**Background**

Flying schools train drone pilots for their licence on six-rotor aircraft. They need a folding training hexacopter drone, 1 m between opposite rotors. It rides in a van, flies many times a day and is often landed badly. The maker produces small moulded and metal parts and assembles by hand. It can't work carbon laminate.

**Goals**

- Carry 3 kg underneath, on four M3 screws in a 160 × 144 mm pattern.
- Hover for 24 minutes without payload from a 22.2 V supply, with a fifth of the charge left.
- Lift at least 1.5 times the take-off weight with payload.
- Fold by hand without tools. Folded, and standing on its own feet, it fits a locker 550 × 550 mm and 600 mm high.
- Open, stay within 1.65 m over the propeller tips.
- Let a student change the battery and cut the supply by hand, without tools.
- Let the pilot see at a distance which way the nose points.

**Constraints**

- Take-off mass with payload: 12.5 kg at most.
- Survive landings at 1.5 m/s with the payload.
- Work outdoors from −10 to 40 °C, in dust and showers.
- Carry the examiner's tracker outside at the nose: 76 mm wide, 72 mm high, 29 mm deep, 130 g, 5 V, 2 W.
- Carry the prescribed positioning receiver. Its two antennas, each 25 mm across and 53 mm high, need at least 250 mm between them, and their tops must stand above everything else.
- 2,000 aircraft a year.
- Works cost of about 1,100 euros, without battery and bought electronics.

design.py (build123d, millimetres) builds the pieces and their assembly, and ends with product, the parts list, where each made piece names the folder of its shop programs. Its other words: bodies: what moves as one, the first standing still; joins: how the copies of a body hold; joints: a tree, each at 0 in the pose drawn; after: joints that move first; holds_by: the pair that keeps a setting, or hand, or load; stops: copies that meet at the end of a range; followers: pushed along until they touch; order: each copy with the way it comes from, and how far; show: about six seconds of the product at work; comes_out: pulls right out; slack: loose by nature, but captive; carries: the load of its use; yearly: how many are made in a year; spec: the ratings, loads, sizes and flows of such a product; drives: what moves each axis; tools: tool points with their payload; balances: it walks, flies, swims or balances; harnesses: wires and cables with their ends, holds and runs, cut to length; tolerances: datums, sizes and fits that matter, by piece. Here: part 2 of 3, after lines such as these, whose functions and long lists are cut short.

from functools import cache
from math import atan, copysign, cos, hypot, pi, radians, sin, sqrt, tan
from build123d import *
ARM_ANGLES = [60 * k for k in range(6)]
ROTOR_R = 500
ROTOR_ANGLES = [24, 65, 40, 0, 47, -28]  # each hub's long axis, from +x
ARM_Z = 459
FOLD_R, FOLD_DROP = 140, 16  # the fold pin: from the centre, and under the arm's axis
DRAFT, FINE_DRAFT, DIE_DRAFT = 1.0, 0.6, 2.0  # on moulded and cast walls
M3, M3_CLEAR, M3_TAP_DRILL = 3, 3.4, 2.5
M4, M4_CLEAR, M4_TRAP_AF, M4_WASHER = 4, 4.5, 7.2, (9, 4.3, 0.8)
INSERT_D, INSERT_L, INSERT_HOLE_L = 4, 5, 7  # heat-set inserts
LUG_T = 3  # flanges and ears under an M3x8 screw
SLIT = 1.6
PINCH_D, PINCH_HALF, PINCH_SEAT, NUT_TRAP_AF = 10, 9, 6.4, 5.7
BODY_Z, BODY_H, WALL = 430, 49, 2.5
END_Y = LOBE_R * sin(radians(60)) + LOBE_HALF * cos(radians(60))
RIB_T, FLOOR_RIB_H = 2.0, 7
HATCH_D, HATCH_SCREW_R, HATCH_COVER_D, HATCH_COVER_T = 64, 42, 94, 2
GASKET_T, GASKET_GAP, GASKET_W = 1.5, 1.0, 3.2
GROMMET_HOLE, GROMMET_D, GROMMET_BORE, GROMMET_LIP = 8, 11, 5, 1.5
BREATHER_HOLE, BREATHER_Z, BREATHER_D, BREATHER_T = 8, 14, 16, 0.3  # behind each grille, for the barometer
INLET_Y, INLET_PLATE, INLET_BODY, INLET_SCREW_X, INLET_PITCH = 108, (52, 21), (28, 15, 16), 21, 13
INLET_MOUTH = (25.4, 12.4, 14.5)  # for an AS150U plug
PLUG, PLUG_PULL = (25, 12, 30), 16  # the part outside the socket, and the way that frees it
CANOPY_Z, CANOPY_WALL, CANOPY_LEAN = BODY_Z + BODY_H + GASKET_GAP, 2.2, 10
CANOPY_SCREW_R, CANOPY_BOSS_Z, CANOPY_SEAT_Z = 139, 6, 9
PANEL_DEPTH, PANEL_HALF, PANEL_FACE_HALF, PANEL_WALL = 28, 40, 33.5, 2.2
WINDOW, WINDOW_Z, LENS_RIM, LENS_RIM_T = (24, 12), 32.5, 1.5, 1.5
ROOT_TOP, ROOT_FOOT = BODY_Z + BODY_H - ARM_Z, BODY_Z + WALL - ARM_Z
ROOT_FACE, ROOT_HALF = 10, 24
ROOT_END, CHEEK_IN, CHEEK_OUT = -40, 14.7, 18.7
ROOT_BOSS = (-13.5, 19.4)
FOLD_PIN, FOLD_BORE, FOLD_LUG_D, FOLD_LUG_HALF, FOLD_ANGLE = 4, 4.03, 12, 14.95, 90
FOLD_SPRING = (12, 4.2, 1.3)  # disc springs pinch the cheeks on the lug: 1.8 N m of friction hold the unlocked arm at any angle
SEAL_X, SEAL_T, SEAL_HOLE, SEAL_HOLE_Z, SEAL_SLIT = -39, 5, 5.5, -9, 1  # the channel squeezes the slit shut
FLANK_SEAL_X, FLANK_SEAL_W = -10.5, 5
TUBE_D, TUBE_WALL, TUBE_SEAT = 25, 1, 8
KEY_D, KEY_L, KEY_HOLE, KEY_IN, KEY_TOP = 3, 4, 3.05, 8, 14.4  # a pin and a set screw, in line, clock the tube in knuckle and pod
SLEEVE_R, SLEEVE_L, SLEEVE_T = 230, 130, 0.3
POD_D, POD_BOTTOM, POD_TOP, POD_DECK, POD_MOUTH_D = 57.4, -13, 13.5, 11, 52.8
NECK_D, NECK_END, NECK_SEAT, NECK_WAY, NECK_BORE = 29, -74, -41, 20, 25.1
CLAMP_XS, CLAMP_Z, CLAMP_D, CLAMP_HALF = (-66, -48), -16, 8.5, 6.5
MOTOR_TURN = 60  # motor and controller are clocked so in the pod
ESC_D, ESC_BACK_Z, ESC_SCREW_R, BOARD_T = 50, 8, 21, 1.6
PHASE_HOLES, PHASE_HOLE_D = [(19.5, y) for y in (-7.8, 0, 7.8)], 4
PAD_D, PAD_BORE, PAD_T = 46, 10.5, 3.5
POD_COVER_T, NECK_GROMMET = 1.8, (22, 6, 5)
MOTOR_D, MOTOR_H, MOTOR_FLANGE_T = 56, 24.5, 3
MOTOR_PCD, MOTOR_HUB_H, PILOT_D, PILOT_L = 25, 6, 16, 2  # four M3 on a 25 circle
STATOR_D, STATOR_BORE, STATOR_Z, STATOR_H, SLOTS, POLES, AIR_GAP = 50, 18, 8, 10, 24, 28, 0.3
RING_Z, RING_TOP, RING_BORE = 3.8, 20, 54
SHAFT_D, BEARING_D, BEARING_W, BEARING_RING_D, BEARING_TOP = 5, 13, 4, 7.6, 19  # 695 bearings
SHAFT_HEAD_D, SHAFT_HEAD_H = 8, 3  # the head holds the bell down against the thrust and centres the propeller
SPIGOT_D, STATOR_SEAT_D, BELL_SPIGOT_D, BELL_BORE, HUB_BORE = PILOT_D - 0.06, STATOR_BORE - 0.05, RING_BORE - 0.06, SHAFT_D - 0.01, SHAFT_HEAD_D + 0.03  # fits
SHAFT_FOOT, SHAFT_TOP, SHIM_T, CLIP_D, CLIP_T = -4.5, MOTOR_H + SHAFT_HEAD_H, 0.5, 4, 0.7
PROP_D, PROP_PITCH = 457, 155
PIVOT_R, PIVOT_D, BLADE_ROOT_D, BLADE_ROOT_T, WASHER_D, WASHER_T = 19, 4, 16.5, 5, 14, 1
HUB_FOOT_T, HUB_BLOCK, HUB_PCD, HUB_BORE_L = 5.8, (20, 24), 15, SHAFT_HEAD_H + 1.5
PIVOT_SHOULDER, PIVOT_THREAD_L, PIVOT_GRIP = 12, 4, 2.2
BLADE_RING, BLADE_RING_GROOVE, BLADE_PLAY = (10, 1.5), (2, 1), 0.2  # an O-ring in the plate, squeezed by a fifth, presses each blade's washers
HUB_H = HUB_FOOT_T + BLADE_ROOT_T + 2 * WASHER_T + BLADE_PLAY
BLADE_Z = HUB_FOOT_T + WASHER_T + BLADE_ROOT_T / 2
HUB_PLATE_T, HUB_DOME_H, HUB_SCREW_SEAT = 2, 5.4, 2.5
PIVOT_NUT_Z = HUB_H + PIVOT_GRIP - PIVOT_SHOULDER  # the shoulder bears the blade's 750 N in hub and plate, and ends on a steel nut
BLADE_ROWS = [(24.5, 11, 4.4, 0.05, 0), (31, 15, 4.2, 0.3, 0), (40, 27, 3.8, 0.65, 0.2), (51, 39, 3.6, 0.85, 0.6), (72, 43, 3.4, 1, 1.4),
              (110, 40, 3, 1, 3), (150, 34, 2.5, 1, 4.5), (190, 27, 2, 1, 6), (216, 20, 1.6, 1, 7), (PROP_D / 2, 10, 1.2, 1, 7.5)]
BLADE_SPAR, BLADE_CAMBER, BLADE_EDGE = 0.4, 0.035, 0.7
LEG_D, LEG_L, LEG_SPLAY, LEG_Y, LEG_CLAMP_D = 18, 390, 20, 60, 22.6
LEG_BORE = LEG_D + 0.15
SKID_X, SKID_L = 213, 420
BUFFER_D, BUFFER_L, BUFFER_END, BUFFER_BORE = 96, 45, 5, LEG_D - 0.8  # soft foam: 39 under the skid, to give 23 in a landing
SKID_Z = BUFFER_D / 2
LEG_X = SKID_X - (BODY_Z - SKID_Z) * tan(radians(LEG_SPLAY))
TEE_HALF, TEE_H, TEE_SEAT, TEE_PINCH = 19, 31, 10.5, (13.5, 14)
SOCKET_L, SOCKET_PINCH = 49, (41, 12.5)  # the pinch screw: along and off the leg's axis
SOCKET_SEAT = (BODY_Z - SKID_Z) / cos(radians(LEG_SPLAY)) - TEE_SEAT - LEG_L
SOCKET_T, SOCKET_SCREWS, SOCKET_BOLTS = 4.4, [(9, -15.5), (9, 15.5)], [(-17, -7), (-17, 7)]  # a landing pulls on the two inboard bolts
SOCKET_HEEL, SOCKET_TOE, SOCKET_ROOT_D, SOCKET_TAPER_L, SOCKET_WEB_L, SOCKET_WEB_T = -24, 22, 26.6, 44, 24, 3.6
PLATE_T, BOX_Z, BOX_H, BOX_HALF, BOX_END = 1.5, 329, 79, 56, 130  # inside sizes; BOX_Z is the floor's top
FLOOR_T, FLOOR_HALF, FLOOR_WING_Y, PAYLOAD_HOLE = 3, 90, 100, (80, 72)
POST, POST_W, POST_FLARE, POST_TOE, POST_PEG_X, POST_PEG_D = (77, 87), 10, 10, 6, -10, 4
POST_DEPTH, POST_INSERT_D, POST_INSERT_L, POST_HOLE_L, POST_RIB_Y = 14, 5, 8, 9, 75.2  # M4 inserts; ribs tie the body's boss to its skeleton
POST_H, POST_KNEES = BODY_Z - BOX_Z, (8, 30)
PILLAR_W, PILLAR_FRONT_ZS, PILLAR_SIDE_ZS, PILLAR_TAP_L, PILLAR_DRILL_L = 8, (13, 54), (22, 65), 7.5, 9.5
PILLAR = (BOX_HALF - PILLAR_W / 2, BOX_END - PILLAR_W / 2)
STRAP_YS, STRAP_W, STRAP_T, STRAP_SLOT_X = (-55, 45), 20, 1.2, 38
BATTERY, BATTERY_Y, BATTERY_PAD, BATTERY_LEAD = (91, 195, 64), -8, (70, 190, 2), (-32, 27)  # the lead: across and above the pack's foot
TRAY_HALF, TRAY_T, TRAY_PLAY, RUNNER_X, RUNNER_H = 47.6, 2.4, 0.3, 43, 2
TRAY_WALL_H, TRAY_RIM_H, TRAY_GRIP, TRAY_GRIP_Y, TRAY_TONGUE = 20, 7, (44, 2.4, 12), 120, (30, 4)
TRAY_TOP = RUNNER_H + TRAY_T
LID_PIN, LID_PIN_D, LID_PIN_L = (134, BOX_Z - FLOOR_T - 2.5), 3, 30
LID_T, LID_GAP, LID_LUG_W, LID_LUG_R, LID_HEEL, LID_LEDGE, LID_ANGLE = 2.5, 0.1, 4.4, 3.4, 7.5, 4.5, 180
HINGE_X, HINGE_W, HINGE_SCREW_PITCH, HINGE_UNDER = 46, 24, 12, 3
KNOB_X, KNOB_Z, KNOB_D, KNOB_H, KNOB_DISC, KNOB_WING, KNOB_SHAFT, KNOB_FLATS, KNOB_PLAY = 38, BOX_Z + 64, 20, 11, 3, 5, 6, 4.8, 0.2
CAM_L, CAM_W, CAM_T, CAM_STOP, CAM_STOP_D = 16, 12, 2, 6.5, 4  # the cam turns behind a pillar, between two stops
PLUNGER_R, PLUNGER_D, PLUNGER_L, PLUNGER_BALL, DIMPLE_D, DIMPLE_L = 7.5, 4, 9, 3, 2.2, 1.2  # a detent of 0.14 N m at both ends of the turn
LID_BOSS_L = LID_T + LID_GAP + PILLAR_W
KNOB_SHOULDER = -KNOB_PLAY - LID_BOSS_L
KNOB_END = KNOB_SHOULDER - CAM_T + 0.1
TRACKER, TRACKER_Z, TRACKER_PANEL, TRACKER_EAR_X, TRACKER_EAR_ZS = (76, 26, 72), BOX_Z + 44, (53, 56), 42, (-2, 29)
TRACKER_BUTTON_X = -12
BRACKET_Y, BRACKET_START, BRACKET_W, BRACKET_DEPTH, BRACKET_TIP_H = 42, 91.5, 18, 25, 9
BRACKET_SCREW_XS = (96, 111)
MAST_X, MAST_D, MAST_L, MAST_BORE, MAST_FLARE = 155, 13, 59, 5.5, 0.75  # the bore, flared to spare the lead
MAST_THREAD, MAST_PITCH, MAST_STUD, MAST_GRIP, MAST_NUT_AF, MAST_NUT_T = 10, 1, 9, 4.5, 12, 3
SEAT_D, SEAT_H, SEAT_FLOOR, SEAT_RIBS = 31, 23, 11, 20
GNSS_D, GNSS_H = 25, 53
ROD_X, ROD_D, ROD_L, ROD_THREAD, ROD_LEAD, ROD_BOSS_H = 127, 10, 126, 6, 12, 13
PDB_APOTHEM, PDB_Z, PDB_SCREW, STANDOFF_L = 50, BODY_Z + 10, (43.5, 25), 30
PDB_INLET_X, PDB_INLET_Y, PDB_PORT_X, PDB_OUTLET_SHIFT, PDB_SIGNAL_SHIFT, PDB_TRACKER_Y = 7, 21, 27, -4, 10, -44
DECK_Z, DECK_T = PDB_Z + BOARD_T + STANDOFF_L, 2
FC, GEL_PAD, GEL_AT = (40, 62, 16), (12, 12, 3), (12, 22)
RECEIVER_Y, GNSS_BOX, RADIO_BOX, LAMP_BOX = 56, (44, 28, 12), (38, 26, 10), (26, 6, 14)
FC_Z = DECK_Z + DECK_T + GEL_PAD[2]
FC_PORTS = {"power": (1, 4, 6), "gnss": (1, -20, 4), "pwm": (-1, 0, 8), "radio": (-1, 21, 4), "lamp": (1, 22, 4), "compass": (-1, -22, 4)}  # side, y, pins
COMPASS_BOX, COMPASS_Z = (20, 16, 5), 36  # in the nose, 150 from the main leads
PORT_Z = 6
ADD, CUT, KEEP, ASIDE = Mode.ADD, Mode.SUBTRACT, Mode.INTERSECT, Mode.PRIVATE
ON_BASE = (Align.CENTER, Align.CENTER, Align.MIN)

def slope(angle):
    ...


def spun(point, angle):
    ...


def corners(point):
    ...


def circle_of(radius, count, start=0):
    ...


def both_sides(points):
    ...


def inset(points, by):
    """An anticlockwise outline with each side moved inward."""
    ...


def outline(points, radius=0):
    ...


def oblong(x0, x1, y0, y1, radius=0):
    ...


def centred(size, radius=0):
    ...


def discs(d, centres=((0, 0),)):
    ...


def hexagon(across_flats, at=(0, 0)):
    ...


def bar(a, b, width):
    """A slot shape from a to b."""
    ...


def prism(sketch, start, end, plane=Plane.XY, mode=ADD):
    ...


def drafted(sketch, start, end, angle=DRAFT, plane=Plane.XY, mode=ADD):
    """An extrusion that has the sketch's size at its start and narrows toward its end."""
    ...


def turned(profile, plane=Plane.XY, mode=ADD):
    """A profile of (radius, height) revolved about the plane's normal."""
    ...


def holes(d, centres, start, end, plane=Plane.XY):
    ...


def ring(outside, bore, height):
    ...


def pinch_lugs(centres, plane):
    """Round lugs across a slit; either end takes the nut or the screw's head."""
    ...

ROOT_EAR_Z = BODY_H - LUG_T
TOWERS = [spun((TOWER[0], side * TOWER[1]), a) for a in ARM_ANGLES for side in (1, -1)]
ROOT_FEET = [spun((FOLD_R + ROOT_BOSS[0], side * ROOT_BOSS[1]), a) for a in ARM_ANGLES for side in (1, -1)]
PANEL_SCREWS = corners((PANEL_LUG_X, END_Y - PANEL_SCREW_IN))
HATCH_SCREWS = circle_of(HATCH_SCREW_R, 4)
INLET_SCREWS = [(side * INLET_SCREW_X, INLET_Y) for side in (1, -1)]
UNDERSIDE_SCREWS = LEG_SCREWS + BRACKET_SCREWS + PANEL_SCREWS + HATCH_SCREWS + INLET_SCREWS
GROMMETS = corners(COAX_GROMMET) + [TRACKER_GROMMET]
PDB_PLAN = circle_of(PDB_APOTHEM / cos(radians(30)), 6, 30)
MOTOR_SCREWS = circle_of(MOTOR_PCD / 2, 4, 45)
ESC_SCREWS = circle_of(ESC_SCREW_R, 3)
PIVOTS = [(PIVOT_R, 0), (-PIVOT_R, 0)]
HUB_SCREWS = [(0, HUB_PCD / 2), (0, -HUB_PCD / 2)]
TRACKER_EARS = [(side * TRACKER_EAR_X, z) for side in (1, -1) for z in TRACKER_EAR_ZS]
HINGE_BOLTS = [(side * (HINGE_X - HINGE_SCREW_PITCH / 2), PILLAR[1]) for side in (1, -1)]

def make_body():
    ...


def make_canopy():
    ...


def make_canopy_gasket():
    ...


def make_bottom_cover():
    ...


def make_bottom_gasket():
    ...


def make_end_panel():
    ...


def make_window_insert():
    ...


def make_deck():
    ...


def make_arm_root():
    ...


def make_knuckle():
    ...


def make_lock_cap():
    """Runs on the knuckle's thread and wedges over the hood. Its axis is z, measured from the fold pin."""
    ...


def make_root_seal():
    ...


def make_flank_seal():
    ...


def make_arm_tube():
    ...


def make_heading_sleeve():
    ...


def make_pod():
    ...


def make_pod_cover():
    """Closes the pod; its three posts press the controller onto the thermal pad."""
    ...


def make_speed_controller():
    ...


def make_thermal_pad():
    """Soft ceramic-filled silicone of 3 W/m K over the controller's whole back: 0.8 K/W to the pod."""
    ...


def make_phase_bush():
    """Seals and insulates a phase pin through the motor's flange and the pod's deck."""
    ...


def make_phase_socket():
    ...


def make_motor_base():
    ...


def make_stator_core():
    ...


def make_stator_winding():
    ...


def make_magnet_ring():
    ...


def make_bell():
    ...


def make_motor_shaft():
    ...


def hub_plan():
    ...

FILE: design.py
def hub_casting(stock=0):
    """The hub before its holes are cut; stock lies under its foot."""
    with BuildPart() as hub:
        drafted(bar(*PIVOTS, WASHER_D), 0, HUB_FOOT_T, DIE_DRAFT)
        drafted(centred(HUB_BLOCK, 3), 0, HUB_H, DIE_DRAFT)
        if stock:
            extrude(hub.faces().sort_by(Axis.Z)[0], stock)
        drafted(discs(SHAFT_HEAD_D - 1), -stock, HUB_BORE_L - 0.5, 3, mode=CUT)
        for x in (5.4, -5.4):
            drafted(bar((x, -7), (x, 7), 4.6), HUB_H, HUB_FOOT_T, 3, mode=CUT)
        for at in PIVOTS:
            drafted(hexagon(NUT_TRAP_AF - 0.1, at), PIVOT_NUT_Z, -1, -DIE_DRAFT, mode=CUT)
    return hub.part


def make_propeller_hub():
    with BuildPart() as hub:
        add(hub_casting())
        turned([(0, 0), (HUB_BORE / 2 + 0.3, 0), (HUB_BORE / 2, 0.3), (HUB_BORE / 2, HUB_BORE_L), (0, HUB_BORE_L)], mode=CUT)
        holes(M3_CLEAR, HUB_SCREWS, 0, HUB_H)
        holes(PIVOT_D, PIVOTS, 0, HUB_FOOT_T)
    return hub.part


def make_hub_plate():
    r = BLADE_ROOT_D / 2 - 0.6
    with BuildPart() as dome:
        with BuildSketch(Plane.XZ):
            with BuildLine():
                RadiusArc((r, HUB_PLATE_T), (4.5, HUB_DOME_H), -7)
                Polyline((4.5, HUB_DOME_H), (0, HUB_DOME_H), (0, HUB_PLATE_T), (r, HUB_PLATE_T))
            make_face()
        revolve(axis=Axis.Z)
    with BuildPart() as plate:
        drafted(hub_plan(), 0, HUB_PLATE_T, 3)
        with Locations(*PIVOTS):
            add(dome.part)
        drafted(discs(7.3, PIVOTS), PIVOT_GRIP, HUB_DOME_H, -3, mode=CUT)
        holes(PIVOT_D, PIVOTS, 0, PIVOT_GRIP)
        drafted(discs(7, HUB_SCREWS), HUB_PLATE_T, HUB_SCREW_SEAT, 10)
        holes(M3_CLEAR, HUB_SCREWS, 0, HUB_SCREW_SEAT)
        middle, half, depth = sum(BLADE_RING) / 2, BLADE_RING_GROOVE[0] / 2, BLADE_RING_GROOVE[1]
        for at in PIVOTS:
            turned([(middle - half, 0), (middle + half, 0), (middle + half - 0.1, depth), (middle - half + 0.1, depth)], Plane.XY.shift_origin(at), CUT)
    return plate.part


def blade_lines(row, hand):
    """Upper and lower line of a blade's section as (y, z), from the leading edge back."""
    radius, chord, thick, share, rise = row
    climb = tan(share * atan(PROP_PITCH / (2 * pi * radius)))
    spar = 0.5 - (0.5 - BLADE_SPAR) * share
    upper, lower = [], []
    for t in (0, 0.04, 0.14, 0.3, 0.5, 0.75, 1):
        y = (spar - t) * chord
        middle = rise + y * climb + 4 * BLADE_CAMBER * share * chord * t * (1 - t)
        half = BLADE_EDGE / 2 + (thick - BLADE_EDGE) * 1.58 * t ** 0.7 * (1 - t)
        upper.append((hand * y, middle + half))
        lower.append((hand * y, middle - half))
    return upper, lower


def blade(hand):
    """An 18 x 6.1 inch blade along +x from its pivot; hand 1 turns anticlockwise seen from above."""
    with BuildPart() as part:
        for row in BLADE_ROWS:
            upper, lower = blade_lines(row, hand)
            with BuildSketch(Plane.YZ.offset(row[0] - PIVOT_R)):
                with BuildLine():
                    Spline(upper)
                    Line(upper[-1], lower[-1])
                    Spline(lower[::-1])
                    Line(lower[0], upper[0])
                make_face()
        loft()
        for side in (1, -1):
            drafted(discs(BLADE_ROOT_D), 0, side * BLADE_ROOT_T / 2, 2)
        Hole(PIVOT_D / 2 + 0.1)
    return part.part


def make_blade_ccw():
    return blade(1)


def make_blade_cw():
    return blade(-1)


# ---- Landing gear

FLANGE = Plane.XY.rotated((0, LEG_SPLAY, 0))  # the body's underside, for a socket whose leg runs down z
SOCKET_LUG = (SOCKET_PINCH[1], -SOCKET_PINCH[0])


def socket_thickness(y):
    """The flange thins toward its sides with the mould's draft."""
    return SOCKET_T + 0.1 - abs(y) * slope(FINE_DRAFT)


def socket_core(end, stock=0):
    """The leg's bore with its shoulder and slit."""
    bore = LEG_BORE / 2
    with BuildPart() as core:
        turned([(0, 6), (bore - 1.6, 6), (bore - 1.4, -SOCKET_SEAT), (bore - stock, -SOCKET_SEAT), (bore - stock / 3, 0.5 + stock / 3 - SOCKET_L), (bore + 1, -0.5 - SOCKET_L),
                (bore + 2, -end), (0, -end)])
        drafted(oblong(0, 20, -SLIT / 2, SLIT / 2), 20 - SOCKET_L, -end, -FINE_DRAFT)
    return core.part


def socket_moulding(stock=0):
    r, root, toe, heel = LEG_CLAMP_D / 2, SOCKET_ROOT_D / 2, *(spun((x, -2), -LEG_SPLAY) for x in (SOCKET_TOE - 1, SOCKET_HEEL + 2))
    with BuildPart() as socket:
        prism(outline(both_sides([(SOCKET_TOE - 0.5, 7), (15.5, 9), (13.5, 19.4), (3, 19.4), (SOCKET_HEEL, 11)]) + [(SOCKET_TOE + 0.5, 0)], 2), -SOCKET_T - 1, 0, FLANGE)
        prism(outline([(-20, 1), (20, 1), (20, -socket_thickness(20)), (0, -socket_thickness(0)), (-20, -socket_thickness(20))]), -25, 25, Plane.YZ.rotated((0, LEG_SPLAY, 0)), KEEP)
        turned([(0, 6), (root, 6), (root, -SOCKET_SEAT), (r, -SOCKET_TAPER_L), (r, 1 - SOCKET_L), (r - 0.8, -SOCKET_L), (0, -SOCKET_L)])
        for side in (1, -1):
            drafted(outline([heel, toe, (r, -SOCKET_WEB_L), (-r, 5 - SOCKET_WEB_L)]), 0, side * SOCKET_WEB_T / 2, DRAFT, Plane.XZ)
        split(bisect_by=FLANGE, keep=Keep.BOTTOM)
        prism(outline(both_sides([(SOCKET_HEEL + 1.6, 1.2), (SOCKET_HEEL + 2, 21), (SOCKET_L, 21)])), -SOCKET_L, SOCKET_L, mode=KEEP)
        pinch_lugs([SOCKET_LUG], Plane.XZ)
        add(socket_core(SOCKET_L + 2, stock), mode=CUT)
    return socket.part


def make_leg_socket():
    with BuildPart() as socket:
        add(socket_moulding())
        holes(M3_CLEAR + 0.2, SOCKET_SCREWS, -SOCKET_T - 0.5, 0, FLANGE)
        holes(M4_CLEAR, SOCKET_BOLTS, -SOCKET_T - 0.5, 0, FLANGE)
    return socket.part


def make_leg():
    return ring(LEG_D, LEG_D - 2 * TUBE_WALL, LEG_L)


def make_skid():
    return ring(LEG_D, LEG_D - 2 * TUBE_WALL, SKID_L)


def tee_core(end):
    """The leg's bore and the slit."""
    bore = LEG_BORE / 2
    with BuildPart() as core:
        turned([(0, TEE_SEAT), (bore, TEE_SEAT), (bore, TEE_H - 0.5), (bore + 1, TEE_H + 0.5), (bore + 2, end), (0, end)])
        drafted(centred((SLIT, 2 * TEE_HALF + 4)), 5, end, -FINE_DRAFT)
    return core.part


def skid_core(side, end):
    """Half of the skid's bore, with its lead-in."""
    bore = LEG_BORE / 2
    with BuildPart() as core:
        turned([(r, side * y) for r, y in ((0, 0), (bore, 0), (bore, TEE_HALF - 0.5), (bore + 1, TEE_HALF + 0.5), (bore + 2, end), (0, end))], Plane.XZ)
    return core.part


def make_tee():
    """Wraps round the skid (along y) and is split above it, so that two screws pinch both tubes."""
    r = LEG_CLAMP_D / 2
    with BuildPart() as tee:
        turned([(0, -TEE_HALF), (r - 0.4, -TEE_HALF), (r + 0.3, 1 - TEE_HALF), (r + 0.3, TEE_HALF - 1), (r - 0.4, TEE_HALF), (0, TEE_HALF)], Plane.XZ)
        turned([(0, 0), (r, 0), (r, TEE_H - 4), (r + 1, TEE_H - 3), (r + 1, TEE_H - 0.6), (r + 0.4, TEE_H), (0, TEE_H)])
        pinch_lugs([TEE_PINCH, (-TEE_PINCH[0], TEE_PINCH[1])], Plane.YZ)
        add([skid_core(side, TEE_HALF + 2) for side in (1, -1)], mode=CUT)
        add(tee_core(TEE_H + 2), mode=CUT)
    return tee.part


def make_skid_buffer():
    with BuildPart() as buffer:
        drafted(discs(BUFFER_D), BUFFER_L, 0, FINE_DRAFT)
        fillet(buffer.edges().sort_by(Axis.Z)[0], 4)
        turned([(0, BUFFER_END), (BUFFER_BORE / 2, BUFFER_END), (BUFFER_BORE / 2, BUFFER_L - 1), (LEG_D / 2 + 1, BUFFER_L), (0, BUFFER_L)], mode=CUT)
    return buffer.part


# ---- Battery box

def make_box_post():
    """Hangs the box floor from the body; it is cored from the inboard side."""
    half, flank, end = POST_W / 2, POST_DEPTH / 2, POST_HOLE_L + 2
    with BuildPart() as post:
        prism(outline([(-half, 0), (half + POST_TOE, 0), (half + POST_TOE, POST_KNEES[0]), (half, POST_KNEES[1]), (half, POST_H), (-half - POST_FLARE, POST_H),
                       (-half - POST_FLARE, POST_H - 6), (-half, POST_H - 42)]), -POST_DEPTH, POST_DEPTH, Plane.XZ)
        prism(outline(both_sides([(half + POST_TOE, flank + 0.15), (-half - POST_FLARE, flank - 0.2)])), 0, POST_H, mode=KEEP)
        for low, high in ((end, 34), (36, 62), (64, POST_H - end)):
            drafted(oblong(WALL - flank, flank - WALL, low, high, 1), half - WALL, -half - POST_FLARE, -DRAFT, Plane.YZ, CUT)
        drafted(oblong(WALL - flank, flank - WALL, POST_H - end - 3, POST_H - WALL, 1), 0.2 - half, -half - POST_FLARE, -DRAFT, Plane.YZ, CUT)
        drafted(oblong(WALL - flank, flank - WALL, WALL, POST_KNEES[1] - 4, 1), half - 0.2, half + POST_TOE, -DRAFT, Plane.YZ, CUT)
        drafted(discs(POST_PEG_D, [(POST_PEG_X, 0)]), POST_H, POST_H + WALL - 1.2, 3)
        holes(POST_INSERT_D, [(0, 0)], 0, POST_HOLE_L)
        holes(POST_INSERT_D, [(0, 0)], POST_H - POST_HOLE_L, POST_H)
    return post.part


def make_box_floor():
    edge = BOX_HALF + PLATE_T
    side = [(edge, -BOX_END - PLATE_T), (edge, -FLOOR_WING_Y - 6), (FLOOR_HALF, -FLOOR_WING_Y), (FLOOR_HALF, -68), (edge + 8, -48),
            (edge + 8, 48), (FLOOR_HALF, 68), (FLOOR_HALF, FLOOR_WING_Y), (edge, FLOOR_WING_Y + 6), (edge, BOX_END)]
    with BuildPart() as floor:
        prism(outline(side + [(-x, y) for x, y in reversed(side)], 2.5), 0, FLOOR_T)
        holes(M4_CLEAR + 0.3, corners(POST), 0, FLOOR_T)
        holes(M3_CLEAR, corners(PILLAR) + corners(PAYLOAD_HOLE), 0, FLOOR_T)
        holes(M3, HINGE_BOLTS, 0, FLOOR_T)
        with BuildSketch():
            with GridLocations(36, 50, 2, 5):
                RectangleRounded(26, 38, 5)
        extrude(amount=FLOOR_T, mode=CUT)
    return floor.part


def make_box_side():
    with BuildPart() as board:
        prism(oblong(-BOX_END, BOX_END, 0, BOX_H, 2), 0, PLATE_T)
        holes(M3_CLEAR, [(side * PILLAR[1], z) for side in (1, -1) for z in PILLAR_SIDE_ZS], 0, PLATE_T)
        with BuildSketch():
            with Locations((0, BOX_H / 2)), GridLocations(47, 24, 5, 3):
                RectangleRounded(40, 18, 5)
        extrude(amount=PLATE_T, mode=CUT)
    return board.part


def make_box_front():
    with BuildPart() as board:
        prism(oblong(-BOX_HALF - PLATE_T, BOX_HALF + PLATE_T, 0, BOX_H, 3), 0, PLATE_T)
        holes(M3_CLEAR, [(side * PILLAR[0], z) for side in (1, -1) for z in PILLAR_FRONT_ZS], 0, PLATE_T)
        holes(M3_CLEAR, [(x, TRACKER_Z - BOX_Z + z) for x, z in TRACKER_EARS], 0, PLATE_T)
        prism(centred((TRAY_TONGUE[0] + 2 * TRAY_PLAY, 2 * (TRAY_TOP + TRAY_PLAY)), 0.5), 0, PLATE_T, mode=CUT)  # takes the tray's tongue
    return board.part


def make_box_pillar():
    tip = M3_TAP_DRILL / 2
    tapped = [(0, 0), (M3 / 2, 0), (M3 / 2, PILLAR_TAP_L), (tip, PILLAR_TAP_L), (tip, PILLAR_DRILL_L), (0, PILLAR_DRILL_L + 0.6 * tip)]
    with BuildPart() as pillar:
        Box(PILLAR_W, PILLAR_W, BOX_H, align=ON_BASE)
        holes(M3, [(0, z) for z in PILLAR_FRONT_ZS], -PILLAR_W, PILLAR_W, Plane.XZ)
        holes(M3, [(0, z) for z in PILLAR_SIDE_ZS], -PILLAR_W, PILLAR_W, Plane.YZ)
        turned(tapped, mode=CUT)
    return pillar.part


def make_battery_tray():
    """The pack is strapped between its walls on the bench. Its tongue goes into the box's front, and the shut lid holds its tail."""
    tongue, tail, rim, seat = TRAY_TONGUE[0] / 2, BOX_END + LID_GAP - TRAY_PLAY, BATTERY[0] / 2 + TRAY_PLAY, BATTERY[1] / 2 + TRAY_PLAY
    side = [(tongue - 3, -BOX_END - TRAY_TONGUE[1]), (tongue, -BOX_END - 1), (tongue, -BOX_END), (TRAY_HALF - 9, -BOX_END), (TRAY_HALF, 14 - BOX_END), (TRAY_HALF, tail)]
    with BuildPart() as gusset:
        drafted(oblong(-RIB_T / 2, RIB_T / 2, seat + 1, seat + 16), 0, TRAY_WALL_H, FINE_DRAFT)
        prism(outline([(seat, 0), (seat + 15, 0), (seat, TRAY_WALL_H)]), -RIB_T, RIB_T, Plane.YZ, KEEP)
    with BuildPart() as end_wall:
        drafted(oblong(2 - rim, rim - 2, seat, seat + TRAY_T), 0, TRAY_WALL_H, FINE_DRAFT)
        with GridLocations(2 * (RUNNER_X - 10), 0, 2, 1):
            add(gusset.part)
    with BuildPart() as tray:
        drafted(outline(side + [(-x, y) for x, y in reversed(side)]), RUNNER_H, TRAY_TOP)
        nose = -BOX_END - TRAY_TONGUE[1]
        prism(outline([(nose, TRAY_TOP - 1.2), (nose + 2.4, TRAY_TOP), (nose, TRAY_TOP)]), -tongue, tongue, Plane.YZ, CUT)
        with Locations((0, BATTERY_Y, TRAY_TOP)), PolarLocations(0, 2):
            add(end_wall.part)
        for way in (1, -1):
            drafted(bar((way * RUNNER_X, 13 - BOX_END), (way * RUNNER_X, tail - 3), TRAY_T), RUNNER_H, 0, 10)
            drafted(oblong(way * rim, way * (TRAY_HALF - 0.1), STRAP_YS[0] + STRAP_W, STRAP_YS[1] - STRAP_W), TRAY_TOP, TRAY_TOP + TRAY_RIM_H)
            for y in STRAP_YS:
                prism(oblong(way * (STRAP_SLOT_X - STRAP_T), way * (STRAP_SLOT_X + 2), y - STRAP_W / 2 - 1.5, y + STRAP_W / 2 + 1.5, 1), RUNNER_H, TRAY_TOP, mode=CUT)
        drafted(Pos(0, TRAY_GRIP_Y) * centred(TRAY_GRIP, 1), TRAY_TOP, TRAY_TOP + TRAY_GRIP[2])
    return tray.part


LID_INSIDE = BOX_END + LID_GAP - LID_PIN[0]  # from the pin
LID_OUTSIDE = LID_INSIDE + LID_T
HINGE_TOP = BOX_Z - FLOOR_T - LID_PIN[1]
HINGE_PROFILE = [(-14, -HINGE_UNDER), (2, -HINGE_UNDER), (3, 1 - HINGE_UNDER), (3, HINGE_TOP - 1), (2, HINGE_TOP), (-14, HINGE_TOP)]
HINGE_HOLES = [(side * HINGE_SCREW_PITCH / 2, PILLAR[1] - LID_PIN[0]) for side in (1, -1)]
LID_LUG_X = HINGE_X - HINGE_W / 2 - 0.4
LID_KNOB = (KNOB_X, KNOB_Z - LID_PIN[1])
LID_PLUNGER = (KNOB_X, LID_KNOB[1] - PLUNGER_R)
DIMPLES = [(-PLUNGER_R, 0), (0, PLUNGER_R)]


def make_hinge_block():
    with BuildPart() as block:
        prism(outline(HINGE_PROFILE), -HINGE_W / 2, HINGE_W / 2, Plane.YZ)
        holes(LID_PIN_D - 0.02, [(0, 0)], -HINGE_W, HINGE_W, Plane.YZ)
        holes(M3_CLEAR, HINGE_HOLES, -HINGE_UNDER, HINGE_TOP)
    return block.part


def lid_moulding():
    """Opened, it hangs straight down with its heels under the floor."""
    top, ledge, boss_end = BOX_Z + BOX_H - LID_PIN[1], BOX_Z + TRAY_TOP + TRAY_PLAY - LID_PIN[1], LID_BOSS_L - LID_OUTSIDE
    (x, z), flank = LID_KNOB, (CAM_W + CAM_STOP_D) / 2
    with BuildPart() as lug:
        with BuildSketch(Plane.YZ):
            Circle(LID_LUG_R)
            Polygon((-LID_LUG_R, 0), (LID_LUG_R, 0), (LID_OUTSIDE, 14), (-LID_LUG_R, 14), align=None)
            Polygon((0, -HINGE_TOP - 0.06), (LID_HEEL, 0.02 - HINGE_TOP), (LID_HEEL, -0.5), (0, 2), align=None)
        extrude(amount=LID_LUG_W, both=True)
        drafted(oblong(-LID_LUG_W / 2, LID_LUG_W / 2, -20, 20), LID_LUG_R, -LID_HEEL - 1, DRAFT, Plane.XZ, KEEP)
    with BuildPart() as lid:
        side = [(LID_LUG_X + 0.2, HINGE_TOP + 1), (LID_LUG_X + 0.2, HINGE_TOP + 7.5), (BOX_HALF + PLATE_T, HINGE_TOP + 7.5), (BOX_HALF + PLATE_T, top)]
        drafted(outline(side + [(-x, z) for x, z in reversed(side)], 2), -LID_INSIDE, -LID_OUTSIDE, DRAFT, Plane.XZ)
        with Locations(*[(side * (LID_LUG_X - LID_LUG_W / 2), 0) for side in (1, -1)]):
            add(lug.part)
        for side in (1, -1):
            drafted(bar((side * 40, 18), (-side * 40, 52), 1.6), -LID_INSIDE, 4 - LID_INSIDE, DRAFT, Plane.XZ)
        drafted(oblong(LID_LUG_W - LID_LUG_X, LID_LUG_X - LID_LUG_W, ledge, ledge + RIB_T), -LID_INSIDE, LID_LEDGE - LID_INSIDE, DRAFT, Plane.XZ)
        # Bosses for knob and plunger, and the cam's two stops
        drafted(discs(KNOB_SHAFT + 5, [LID_KNOB]), -LID_INSIDE, boss_end, DRAFT, Plane.XZ)
        drafted(discs(PLUNGER_D + 4, [LID_PLUNGER]), -LID_INSIDE, boss_end - 0.3, DRAFT, Plane.XZ)
        for at in ((x + CAM_STOP, z + flank), (x - flank, z - CAM_STOP)):
            drafted(discs(CAM_STOP_D, [at]), boss_end + CAM_T, -LID_INSIDE, -FINE_DRAFT, Plane.XZ)
            drafted(bar(LID_KNOB, at, RIB_T), -LID_INSIDE, boss_end - 0.5, DRAFT, Plane.XZ)
        holes(KNOB_SHAFT + 0.2, [LID_KNOB], 0, 20, Plane.XZ)
        holes(PLUNGER_D + 0.1, [LID_PLUNGER], 0, PLUNGER_L - LID_OUTSIDE, Plane.XZ)
    return lid.part


def make_box_lid():
    with BuildPart() as lid:
        add(lid_moulding())
        holes(LID_PIN_D + 0.2, [(0, 0)], -BOX_HALF, BOX_HALF, Plane.YZ)
    return lid.part


def make_lid_knob():
    end, r, tip = KNOB_END, KNOB_D / 2, M3_TAP_DRILL / 2
    with BuildPart() as knob:
        turned([(M3 / 2, end), (KNOB_SHAFT / 2, end), (KNOB_SHAFT / 2, 0), (r - 0.5, 0), (r, 0.5), (r, KNOB_H - 1), (r - 1, KNOB_H), (0, KNOB_H),
                (0, end + PILLAR_DRILL_L + 0.6 * tip), (tip, end + PILLAR_DRILL_L), (tip, end + PILLAR_TAP_L), (M3 / 2, end + PILLAR_TAP_L)])
        for side in (1, -1):
            prism(oblong(side * KNOB_FLATS / 2, side * KNOB_SHAFT, -KNOB_SHAFT, KNOB_SHAFT), end, KNOB_SHOULDER, mode=CUT)
            prism(oblong(side * KNOB_WING / 2, side * KNOB_D, -KNOB_D, KNOB_D), KNOB_DISC, KNOB_H, mode=CUT)
        holes(DIMPLE_D, DIMPLES, 0, DIMPLE_L)
    return knob.part


def make_lid_cam():
    with BuildPart() as cam:
        prism(bar((0, 0), (0, CAM_L - CAM_W / 2), CAM_W), 0, CAM_T)
        with BuildSketch():
            Circle(KNOB_SHAFT / 2 + 0.1)
            Rectangle(KNOB_FLATS + 0.2, 2 * KNOB_SHAFT, mode=KEEP)
        extrude(amount=CAM_T, mode=CUT)
    return cam.part


def make_battery_pad():
    with BuildPart() as pad:
        prism(centred(BATTERY_PAD, 6), 0, BATTERY_PAD[2])
    return pad.part

# ---- Antenna mounts

def make_antenna_bracket():
    """A channel under the body's waist, with a boss for a mast at its tip and one for a rod antenna. Its origin is the mast's foot."""
    start, half, rod = BRACKET_START - MAST_X, BRACKET_W / 2, [(ROD_X - MAST_X, 0)]
    with BuildPart() as bracket:
        with BuildSketch(mode=ASIDE) as plan:
            Circle(half)
            Rectangle(-start, BRACKET_W, align=(Align.MAX, Align.CENTER))
        drafted(plan.sketch, 0, -BRACKET_DEPTH, DRAFT)
        channel = [(start - 2, half - WALL), (-6.5, half - WALL), (-0.5 - half, 2)]
        drafted(outline(both_sides(channel), 0.8), -LUG_T, -BRACKET_DEPTH - 1, -DRAFT, mode=CUT)
        prism(outline([(start + 14, -BRACKET_DEPTH), (-4, -BRACKET_TIP_H), (half, -BRACKET_TIP_H), (half, -BRACKET_DEPTH)]), -half, half, Plane.XZ, CUT)
        drafted(discs(ROD_THREAD + 4.4, rod), -LUG_T, -ROD_BOSS_H)
        drafted(Pos(*rod) * centred((WALL, BRACKET_W - WALL)), -LUG_T, 0.5 - ROD_BOSS_H)
        drafted(bar((ROD_X - MAST_X + 5, half - WALL), (-7, WALL - half), 1.8), -LUG_T, 0.5 - BRACKET_TIP_H)  # against twisting
        drafted(discs(MAST_THREAD + 0.3), 0, -MAST_GRIP, -DRAFT, mode=CUT)
        drafted(hexagon(MAST_NUT_AF + 0.3), -MAST_GRIP, -BRACKET_TIP_H - 3, -DRAFT, mode=CUT)
        holes(ROD_THREAD, rod, -ROD_BOSS_H, 0)
        holes(M3_CLEAR, [(x - MAST_X, 0) for x in BRACKET_SCREW_XS], -LUG_T, 0)
    return bracket.part


def make_antenna_mast():
    r, stud = MAST_D / 2, MAST_THREAD / 2
    end = [(MAST_BORE / 2, MAST_FLARE - MAST_STUD), (MAST_BORE / 2 + MAST_FLARE, -MAST_STUD),
           (stud - 0.7, -MAST_STUD), (stud, 0.7 - MAST_STUD), (stud, -2), (stud - 0.7, -2), (stud - 0.7, 0), (r, 0)]
    with BuildPart() as mast:
        turned(end + [(x, MAST_L - z) for x, z in reversed(end)])
    return mast.part


def make_antenna_seat():
    r, bore = SEAT_D / 2, GNSS_D / 2 + 0.1
    with BuildPart() as seat:
        turned([(0, 0), (9.2, 0), (9.4, SEAT_FLOOR - WALL), (r - 2.5, SEAT_FLOOR - WALL), (r - 2.3, 0), (r + 0.2, 0), (r - 0.2, SEAT_H - 2), (r - 1.6, SEAT_H),
                (bore + 0.15, SEAT_H), (bore, SEAT_FLOOR), (0, SEAT_FLOOR)])
        drafted(discs(MAST_THREAD + 0.3), MAST_GRIP, 0, -DRAFT, mode=CUT)
        drafted(hexagon(MAST_NUT_AF + 0.3), MAST_GRIP, SEAT_FLOOR, -DRAFT, mode=CUT)
        drafted(discs(2.8, circle_of(r - 0.2, SEAT_RIBS)), 0, SEAT_FLOOR / 2)
        drafted(discs(2.2, circle_of(r - 0.5, SEAT_RIBS)), SEAT_FLOOR / 2, SEAT_FLOOR)
    return seat.part


def make_power_board():
    with BuildPart() as board:
        prism(outline(PDB_PLAN), 0, BOARD_T)
        holes(3.2, corners(PDB_SCREW), 0, BOARD_T)
        holes(4.4, [(side * PDB_INLET_X, PDB_INLET_Y) for side in (1, -1)], 0, BOARD_T)
    return board.part


# ---- Bought units

def make_gnss_antenna():
    with BuildPart() as antenna:
        Cylinder(GNSS_D / 2, GNSS_H, align=ON_BASE)
        fillet(antenna.edges().sort_by(Axis.Z)[-1], 2.5)
    return antenna.part


def make_rod_antenna():
    with BuildPart() as antenna:
        turned([(0, ROD_BOSS_H - 1), (ROD_THREAD / 2, ROD_BOSS_H - 1), (ROD_THREAD / 2, 0), (ROD_D / 2, 0), (ROD_D / 2, -30), (ROD_D / 2 - 0.5, -ROD_L), (0, -ROD_L)])
        fillet(antenna.edges().filter_by(GeomType.CIRCLE).sort_by(Axis.Z)[0], 3)
    return antenna.part


def make_tracker():
    """Its back lies on z = 0; y is up."""
    width, depth, height = TRACKER
    with BuildPart() as tracker:
        prism(centred((width, height), 2.5), 0, depth)
        chamfer(tracker.edges().group_by(Axis.Z)[-1], 1)
        drafted(Pos(0, 1.5) * centred(TRACKER_PANEL, 3), depth, depth + 2, 40)
        with BuildSketch(Plane.XY.offset(depth + 2)):
            SlotArc(Edge.make_three_point_arc((-21, -18), (0, -14), (21, -18)), 4)
        extrude(amount=0.6, taper=40)
        drafted(discs(7, [(TRACKER_BUTTON_X, depth / 2)]), -height / 2, -height / 2 - 2, 20, Plane.XZ)
        for x, y in TRACKER_EARS:
            prism(bar((x, y), (0.8 * x, y), 7.5), 0, LUG_T)
        holes(M3_CLEAR, TRACKER_EARS, 0, LUG_T)
    return tracker.part


def make_battery():
    with BuildPart() as battery:
        Box(*BATTERY, align=ON_BASE)
        fillet(battery.edges(), 4)
    return battery.part


def make_battery_strap():
    """Round the pack, through both slots and under the tray, whose top is z = 0."""
    half, top = BATTERY[0] / 2 + STRAP_T, BATTERY_PAD[2] + BATTERY[2] + STRAP_T
    side = [(STRAP_SLOT_X, -TRAY_T - STRAP_T), (STRAP_SLOT_X, BATTERY_PAD[2] - STRAP_T), (half, BATTERY_PAD[2] - STRAP_T), (half, top)]
    loop = side + [(-x, z) for x, z in reversed(side)]
    with BuildPart() as strap:
        prism(outline(loop, 1), -STRAP_W / 2, STRAP_W / 2, Plane.XZ)
        prism(outline(inset(loop, STRAP_T)), -STRAP_W / 2, STRAP_W / 2, Plane.XZ, CUT)
    return strap.part


def make_plunger():  # its spring is left out
    with BuildPart() as plunger:
        prism(discs(PLUNGER_D), -PLUNGER_L, 0)
        holes(PLUNGER_BALL + 0.06, [(0, 0)], -PLUNGER_BALL, 0)
    return plunger.part


def make_plunger_ball():
    with BuildPart() as ball:
        Sphere(PLUNGER_BALL / 2)
    return ball.part


def make_breather():
    with BuildPart() as membrane:
        Cylinder(BREATHER_D / 2, BREATHER_T, align=ON_BASE)
    return membrane.part


def make_compass():
    with BuildPart() as compass:
        prism(centred(COMPASS_BOX, 2), 0, COMPASS_BOX[2])
    return compass.part


def make_battery_socket():
    """AS150U panel socket; its flange lies under z = 0 and its mouth looks down."""
    with BuildPart() as socket:
        prism(centred(INLET_PLATE, 3), -LUG_T, 0)
        prism(centred(INLET_BODY, 1), 0, INLET_BODY[2])
        prism(centred(INLET_MOUTH), -LUG_T, INLET_MOUTH[2] - LUG_T, mode=CUT)
        prism(discs(7, [(INLET_PITCH / 2, 0), (-INLET_PITCH / 2, 0)]), 0.3 - LUG_T, INLET_MOUTH[2] - LUG_T)
        prism(centred((1.5, INLET_MOUTH[1])), -1, INLET_MOUTH[2] - LUG_T)
        holes(M3_CLEAR, [(x, 0) for x, _ in INLET_SCREWS], -LUG_T, 0)
    return socket.part


def make_battery_plug():
    """AS150U plug on the pack's lead; z = 0 is the socket's mouth."""
    depth = INLET_MOUTH[2] - 0.5
    with BuildPart() as plug:
        prism(centred(PLUG, 2), -PLUG[2], depth)
        holes(7, [(INLET_PITCH / 2, 0), (-INLET_PITCH / 2, 0)], 0.3, depth)
        prism(centred((1.9, PLUG[1])), 1, depth, mode=CUT)
    return plug.part


def cased_unit(size, ports):
    """An electronics case with JST GH sockets (side, y, pins) in its flanks."""
    with BuildPart() as case:
        prism(centred(size, 3), 0, size[2])
        chamfer(case.edges().group_by(Axis.Z)[-1], 1)
        for side, y, pins in ports:
            with Locations((side * size[0] / 2, y, PORT_Z)):
                Box(6.4, 1.25 * pins + 1.7, 4.6, mode=CUT)
    return case.part


def make_flight_controller():
    return cased_unit(FC, FC_PORTS.values())


def make_gnss_receiver():
    return cased_unit(GNSS_BOX, [(1, 0, 4)])


def make_radio_receiver():
    return cased_unit(RADIO_BOX, [(-1, 0, 4)])


def make_status_lamp():
    with BuildPart() as lamp:
        prism(centred((LAMP_BOX[0], LAMP_BOX[2]), 1.5), 0, -LAMP_BOX[1])
    return lamp.part


def make_gel_pad():
    with BuildPart() as pad:
        prism(centred(GEL_PAD, 2), 0, GEL_PAD[2])
    return pad.part


def make_grommet():
    lip, waist, bore = GROMMET_D / 2, GROMMET_HOLE / 2, GROMMET_BORE / 2
    with BuildPart() as grommet:
        turned([(bore, -GROMMET_LIP), (lip - 0.7, -GROMMET_LIP), (lip, 0), (waist, 0), (waist, WALL), (lip, WALL), (lip - 0.7, WALL + GROMMET_LIP), (bore, WALL + GROMMET_LIP)])
    return grommet.part


# ---- Standard parts

def button_screw(d, length):
    """ISO 7380."""
    head, height = 1.9 * d, 0.55 * d
    with BuildPart() as screw:
        with BuildSketch(Plane.XZ):
            with BuildLine():
                RadiusArc((head / 2, 0.15 * height), (0.42 * d, height), -d)
                Polyline((0.42 * d, height), (0, height), (0, -length), (0.38 * d, -length), (d / 2, 0.12 * d - length), (d / 2, 0), (head / 2, 0), (head / 2, 0.15 * height))
            make_face()
        revolve(axis=Axis.Z)
        prism(hexagon(0.5 * d + 0.5), 0.35 * height, height, mode=CUT)
    return screw.part


def cap_screw(length):
    """ISO 4762, M3."""
    with BuildPart() as screw:
        turned([(0, -length), (1.15, -length), (1.5, 0.35 - length), (1.5, 0), (2.75, 0), (2.75, 2.7), (2.5, 3), (0, 3)])
        prism(hexagon(2.5), 1.35, 3, mode=CUT)
    return screw.part


def make_pivot_screw():
    tip = -PIVOT_SHOULDER - PIVOT_THREAD_L
    with BuildPart() as screw:
        turned([(0, tip), (M3 / 2, tip), (M3 / 2, -PIVOT_SHOULDER), (PIVOT_D / 2 - 0.015, -PIVOT_SHOULDER), (PIVOT_D / 2 - 0.015, 0), (3.5, 0), (3.5, 3), (0, 3)])
        prism(hexagon(2.5), 1, 3, mode=CUT)
    return screw.part


def make_nut():
    """ISO 4032, M3."""
    with BuildPart() as nut:
        prism(hexagon(5.5), 0, 2.4)
        Hole(M3 / 2)
    return nut.part


def make_lock_nut():
    """ISO 10511, M4."""
    with BuildPart() as nut:
        prism(hexagon(7), 0, 3.2)
        drafted(discs(6.6), 3.2, 5, 15)
        Hole(FOLD_PIN / 2)
    return nut.part


def make_mast_nut():
    with BuildPart() as nut:
        prism(hexagon(MAST_NUT_AF), 0, MAST_NUT_T)
        Hole(MAST_THREAD / 2)
    return nut.part


def make_standoff():
    with BuildPart() as standoff:
        prism(hexagon(5.5), 0, STANDOFF_L)
        prism(discs(M3), -6, 0)
        holes(M3, [(0, 0)], STANDOFF_L - 8, STANDOFF_L)
    return standoff.part


def make_shaft_clip():
    """DIN 6799, size 4."""
    with BuildPart() as clip:
        add(ring(9, CLIP_D, CLIP_T))
        prism(outline([(0, -1.6), (5, -2.2), (5, 2.2), (0, 1.6)]), 0, CLIP_T, mode=CUT)
    return clip.part


def dowel(d, length):
    """ISO 2338."""
    with BuildPart() as pin:
        Cylinder(d / 2, length, align=ON_BASE)
        chamfer(pin.edges().filter_by(GeomType.CIRCLE), 0.3)
    return pin.part


def make_key_screw():
    """ISO 4026, M3."""
    with BuildPart() as screw:
        turned([(0, -KEY_L), (1.15, -KEY_L), (KEY_D / 2, 0.35 - KEY_L), (KEY_D / 2, 0), (0, 0)])
        prism(hexagon(1.5), -1.5, 0, mode=CUT)
    return screw.part


def make_blade_ring():
    """O-ring, ISO 3601."""
    with BuildPart() as o_ring:
        Torus(sum(BLADE_RING) / 2, BLADE_RING[1] / 2)
    return o_ring.part


def make_insert(thread=M3, d=INSERT_D, length=INSERT_L):
    with BuildPart() as insert:
        prism(discs(d), -length, 0)
        Hole(thread / 2)
    return insert.part


# ---- Places

FLIP, OUTWARD, FORWARD, REARWARD = Rot(X=180), Rot(Y=90), Rot(X=90), Rot(X=-90)  # turn a piece's z to -z, +x, -y, +y
ACROSS = Location(Plane.YZ)
HANDS = [1, -1] * 3
FOLDS = [Rot(Z=a) * Pos(FOLD_R, 0, ARM_Z) for a in ARM_ANGLES]
PODS = [Rot(Z=a) * Pos(ROTOR_R, 0, ARM_Z) for a in ARM_ANGLES]
MOTORS = [pod * Pos(Z=POD_TOP) * Rot(Z=MOTOR_TURN) for pod in PODS]
ESCS = [motor * Pos(Z=ESC_BACK_Z - POD_TOP) * FLIP for motor in MOTORS]
ROTORS = [pod * Pos(Z=POD_TOP) * Rot(Z=turn - a) for pod, turn, a in zip(PODS, ROTOR_ANGLES, ARM_ANGLES)]
HUBS = [rotor * Pos(Z=MOTOR_H) for rotor in ROTORS]
BLADES = [[hub * Rot(Z=a) * Pos(PIVOT_R, 0, BLADE_Z) for a in (0, 180)] for hub in HUBS]
QUARTERS = [Rot(Z=0 if sx > 0 else 180) for sx, sy in corners((1, 1))]
SOCKETS = [Pos(x, y, BODY_Z) * turn for (x, y), turn in zip(corners((LEG_X, LEG_Y)), QUARTERS)]
LEG_TOPS = [at * Rot(Y=-LEG_SPLAY) for at in SOCKETS]
TEES = [Pos(x, y, SKID_Z) * turn * Rot(Y=-LEG_SPLAY) for (x, y), turn in zip(corners((SKID_X, LEG_Y)), QUARTERS)]
POSTS = [Pos(x, y, BOX_Z) * turn for (x, y), turn in zip(corners(POST), QUARTERS)]
BRACKETS = [Pos(x, y, BODY_Z) * turn for (x, y), turn in zip(corners((MAST_X, BRACKET_Y)), QUARTERS)]
MASTS = [Pos(side * MAST_X, -BRACKET_Y, BODY_Z) for side in (1, -1)]
RODS = [Pos(side * ROD_X, BRACKET_Y, BODY_Z - ROD_BOSS_H) for side in (1, -1)]
PANELS = [Rot(Z=a) * Pos(0, -END_Y, BODY_Z) for a in (0, 180)]
WINDOWS = [panel * Pos(0, PANEL_WALL - PANEL_DEPTH, WINDOW_Z) * FORWARD for panel in PANELS]
HINGES = [Pos(side * HINGE_X, *LID_PIN) for side in (1, -1)]
KNOB = Pos(KNOB_X, LID_PIN[0] + LID_OUTSIDE + KNOB_PLAY, KNOB_Z) * REARWARD * Rot(Z=-90)  # the cam points to +x
PLUNGER = Pos(KNOB_X, LID_PIN[0] + LID_OUTSIDE, KNOB_Z - PLUNGER_R) * REARWARD
BALL_Z = KNOB_PLAY - sqrt(PLUNGER_BALL ** 2 - DIMPLE_D ** 2) / 2
TRACKER_BACK = Pos(0, -BOX_END - PLATE_T, TRACKER_Z) * FORWARD
CHEEK_AT_PIN = CHEEK_OUT - (ROOT_TOP - LUG_T + FOLD_DROP - 3) * slope(FINE_DRAFT)
FLOOR_Z = BOX_Z - FLOOR_T
LAMP_GROMMET = Pos(0, END_Y - WALL - (BODY_H - WINDOW_Z) * slope(DRAFT), BODY_Z + WINDOW_Z) * REARWARD
END_WALLS = [Rot(Z=a) * Pos(0, -END_Y, BODY_Z + BODY_H) * Rot(X=90 + DRAFT) * Pos(Y=-BODY_H) for a in (0, 180)]  # y is up the wall, z out of it
COMPASS = END_WALLS[0] * Pos(0, COMPASS_Z, -WALL) * FLIP


def under_body(points, below=0):
    return [Pos(x, y, BODY_Z - below) * FLIP for x, y in points]


if __name__ == "__main__":
    m3x8, m3x12, m3x25, fold_bolt = button_screw(M3, 8), button_screw(M3, 12), button_screw(M3, 25), button_screw(FOLD_PIN, 45)
    cap12, cap16, nut, lock_nut = cap_screw(12), cap_screw(16), make_nut(), make_lock_nut()
    insert, blade_washer, shim = make_insert(), ring(WASHER_D, PIVOT_D + 0.1, WASHER_T), ring(7, SHAFT_D + 0.1, SHIM_T)
    outer_ring, inner_ring = ring(BEARING_D, BEARING_RING_D + 0.1, BEARING_W), ring(BEARING_RING_D, SHAFT_D, BEARING_W)
    panel, window, grommet, standoff, gel_pad = make_end_panel(), make_window_insert(), make_grommet(), make_standoff(), make_gel_pad()
    root, knuckle, cap, seal, tube, sleeve = make_arm_root(), make_knuckle(), make_lock_cap(), make_root_seal(), make_arm_tube(), make_heading_sleeve()
    pod, pod_cover, controller, thermal_pad = make_pod(), make_pod_cover(), make_speed_controller(), make_thermal_pad()
    motor_base, core, winding, magnets = make_motor_base(), make_stator_core(), make_stator_winding(), make_magnet_ring()
    bell, shaft, clip, hub, hub_plate = make_bell(), make_motor_shaft(), make_shaft_clip(), make_propeller_hub(), make_hub_plate()
    blade_ccw, blade_cw, pivot_screw = make_blade_ccw(), make_blade_cw(), make_pivot_screw()
    socket, leg, tee, skid, buffer = make_leg_socket(), make_leg(), make_tee(), make_skid(), make_skid_buffer()
    post, side_board, pillar, hinge, lid_pin, strap = make_box_post(), make_box_side(), make_box_pillar(), make_hinge_block(), dowel(LID_PIN_D, LID_PIN_L), make_battery_strap()
    bracket, mast, seat, gnss_antenna, rod = make_antenna_bracket(), make_antenna_mast(), make_antenna_seat(), make_gnss_antenna(), make_rod_antenna()
    m3x10, mast_nut, flank_seal, neck_grommet, blade_ring = button_screw(M3, 10), make_mast_nut(), make_flank_seal(), ring(*NECK_GROMMET), make_blade_ring()
    m3x20, key_pin, key_screw, fold_spring = button_screw(M3, 20), dowel(KEY_D, KEY_L), make_key_screw(), ring(*FOLD_SPRING)
    phase_bush, phase_socket, breather = make_phase_bush(), make_phase_socket(), make_breather()
    m4x10, m4x16, m4_washer, post_insert = button_screw(M4, 10), button_screw(M4, 16), ring(*M4_WASHER), make_insert(M4, POST_INSERT_D, POST_INSERT_L)
    assembly = Compound(children=[
        Pos(Z=BODY_Z) * make_body(),  # Body-1
        Pos(Z=CANOPY_Z) * make_canopy(),  # Canopy-1
        Pos(Z=CANOPY_Z - GASKET_GAP) * make_canopy_gasket(),  # Canopy gasket-1
        *[Pos(x, y, CANOPY_Z + CANOPY_SEAT_Z) * m3x8 for x, y in circle_of(CANOPY_SCREW_R, 6)],  # Canopy screw
        Pos(Z=BODY_Z - GASKET_GAP - HATCH_COVER_T) * make_bottom_cover(),  # Bottom cover-1
        Pos(Z=BODY_Z - GASKET_GAP) * make_bottom_gasket(),  # Bottom gasket-1
        *[at * m3x8 for at in under_body(HATCH_SCREWS, LUG_T)],  # Bottom cover screw
        *[at * insert for at in under_body(UNDERSIDE_SCREWS)],  # Floor insert
        *[Pos(x, y, BODY_Z + ROOT_EAR_Z) * insert for x, y in TOWERS],  # Boss insert
        *[Pos(x, y, PDB_Z) * insert for x, y in corners(PDB_SCREW)],  # Boss insert
        *[Pos(x, y, BODY_Z) * grommet for x, y in GROMMETS],  # Grommet
        LAMP_GROMMET * grommet,  # Grommet-6
        *[at * Pos(Y=BREATHER_Z) * breather for at in END_WALLS],  # Vent membrane
        COMPASS * make_compass(),  # Compass-1
        *[at * panel for at in PANELS],  # End panel
        *[at * m3x8 for at in under_body(PANEL_SCREWS, LUG_T)],  # Panel screw
        WINDOWS[0] * window,  # Camera blank-1
        WINDOWS[1] * window,  # Lamp lens-1
        WINDOWS[1] * Pos(Z=-LENS_RIM_T) * make_status_lamp(),  # Status lamp-1
        Pos(0, INLET_Y, BODY_Z) * make_battery_socket(),  # Battery socket-1
        *[at * m3x8 for at in under_body(INLET_SCREWS, LUG_T)],  # Socket screw
        Pos(Z=PDB_Z) * make_power_board(),  # Power board-1
        *[Pos(x, y, PDB_Z + BOARD_T) * standoff for x, y in corners(PDB_SCREW)],  # Standoff
        Pos(Z=DECK_Z) * make_deck(),  # Deck-1
        *[Pos(x, y, DECK_Z + DECK_T) * m3x8 for x, y in corners(PDB_SCREW)],  # Deck screw
        *[Pos(x, y, DECK_Z + DECK_T) * gel_pad for x, y in corners(GEL_AT)],  # Damping pad
        Pos(Z=FC_Z) * make_flight_controller(),  # Flight controller-1
        Pos(0, -RECEIVER_Y, DECK_Z + DECK_T) * make_gnss_receiver(),  # Positioning receiver-1
        Pos(0, RECEIVER_Y, DECK_Z + DECK_T) * make_radio_receiver(),  # Radio receiver-1
        *[at * root for at in FOLDS],  # Arm root
        *[at * Pos(ROOT_BOSS[0], side * ROOT_BOSS[1], ROOT_FOOT) * FLIP * insert for at in FOLDS for side in (1, -1)],  # Root insert
        *[Pos(x, y, CANOPY_Z + CANOPY_BOSS_Z) * insert for x, y in circle_of(CANOPY_SCREW_R, 6)],  # Canopy insert
        *[Pos(x, y, BODY_Z + BODY_H) * m3x8 for x, y in TOWERS],  # Upper root screw
        *[at * m3x8 for at in under_body(ROOT_FEET)],  # Lower root screw
        *[at * Pos(X=SEAL_X) * ACROSS * seal for at in FOLDS],  # Root seal
        *[at * Pos(FLANK_SEAL_X, 0, ROOT_TOP) * Rot(Z=a) * Pos(Y=-ROOT_HALF) * Rot(X=90 + FINE_DRAFT) * flank_seal for at in FOLDS for a in (0, 180)],  # Flank seal
        *[at * Rot(Z=a) * Pos(0, -CHEEK_AT_PIN, -FOLD_DROP) * FORWARD * fold_spring for at in FOLDS for a in (0, 180)],  # Fold disc spring
        *[at * Pos(0, -CHEEK_AT_PIN - FOLD_SPRING[2], -FOLD_DROP) * FORWARD * fold_bolt for at in FOLDS],  # Fold bolt
        *[at * Pos(0, CHEEK_AT_PIN + FOLD_SPRING[2], -FOLD_DROP) * REARWARD * lock_nut for at in FOLDS],  # Fold nut
        *[at * knuckle for at in FOLDS],  # Knuckle
        *[at * OUTWARD * cap for at in FOLDS],  # Lock cap
        *[at * Pos(X=TUBE_SEAT) * OUTWARD * tube for at in FOLDS],  # Arm tube
        *[at * Pos(TUBE_SEAT + KEY_IN, 0, KEY_TOP - KEY_L) * key_pin for at in FOLDS],  # Tube pin
        *[at * Pos(X=SLEEVE_R - FOLD_R) * OUTWARD * sleeve for at in FOLDS[4:]],  # Heading sleeve
        *[at * pod for at in PODS],  # Pod
        *[at * Pos(X=NECK_SEAT) * OUTWARD * neck_grommet for at in PODS],  # Neck grommet
        *[at * Pos(x, -CLAMP_HALF - 0.02, CLAMP_Z) * FORWARD * cap12 for at in PODS for x in CLAMP_XS],  # Pod clamp screw
        *[at * Pos(NECK_SEAT - KEY_IN, 0, KEY_TOP) * key_screw for at in PODS],  # Pod locating screw
        *[at * Pos(Z=(POD_DECK + ESC_BACK_Z - PAD_T) / 2 - POD_TOP) * thermal_pad for at in MOTORS],  # Thermal pad
        *[at * controller for at in ESCS],  # Speed controller
        *[at * Pos(x, y) * phase_socket for at in ESCS for x, y in PHASE_HOLES],  # Phase socket
        *[at * Pos(Z=POD_BOTTOM) * pod_cover for at in PODS],  # Pod cover
        *[at * Pos(x, y, POD_BOTTOM) * FLIP * m3x25 for at in PODS for x, y in ESC_SCREWS],  # Pod cover screw
        *[at * motor_base for at in MOTORS],  # Motor base
        *[at * Pos(x, y) * phase_bush for at in MOTORS for x, y in PHASE_HOLES],  # Phase bush
        *[at * Pos(x, y, POD_DECK - POD_TOP) * FLIP * m3x8 for at in MOTORS for x, y in MOTOR_SCREWS],  # Motor screw with thread lock
        *[at * Pos(Z=STATOR_Z) * core for at in MOTORS],  # Stator
        *[at * Pos(Z=STATOR_Z) * winding for at in MOTORS],  # Stator winding
        *[at * Pos(Z=z) * outer_ring for at in MOTORS for z in (-PILOT_L, BEARING_TOP - BEARING_W)],  # Bearing outer ring
        *[at * Pos(Z=z) * inner_ring for at in ROTORS for z in (-PILOT_L, BEARING_TOP - BEARING_W)],  # Bearing inner ring
        *[at * Pos(Z=RING_Z) * magnets for at in ROTORS],  # Magnet rotor
        *[at * bell for at in ROTORS],  # Bell
        *[at * shaft for at in ROTORS],  # Motor shaft
        *[at * Pos(Z=-PILOT_L - SHIM_T) * shim for at in ROTORS],  # Shaft shim
        *[at * Pos(Z=-PILOT_L - SHIM_T - CLIP_T - 0.05) * clip for at in MOTORS],  # Shaft clip
        *[at * hub for at in HUBS],  # Propeller hub
        *[at * Pos(Z=HUB_H) * hub_plate for at in HUBS],  # Hub plate
        *[at * Pos(x, y, HUB_H + HUB_SCREW_SEAT) * m3x20 for at in HUBS for x, y in HUB_SCREWS],  # Hub screw with thread lock
        *[at * Pos(x, y, HUB_H + PIVOT_GRIP) * pivot_screw for at in HUBS for x, y in PIVOTS],  # Pivot screw with thread lock
        *[at * Pos(x, y, PIVOT_NUT_Z) * FLIP * nut for at in HUBS for x, y in PIVOTS],  # Pivot nut
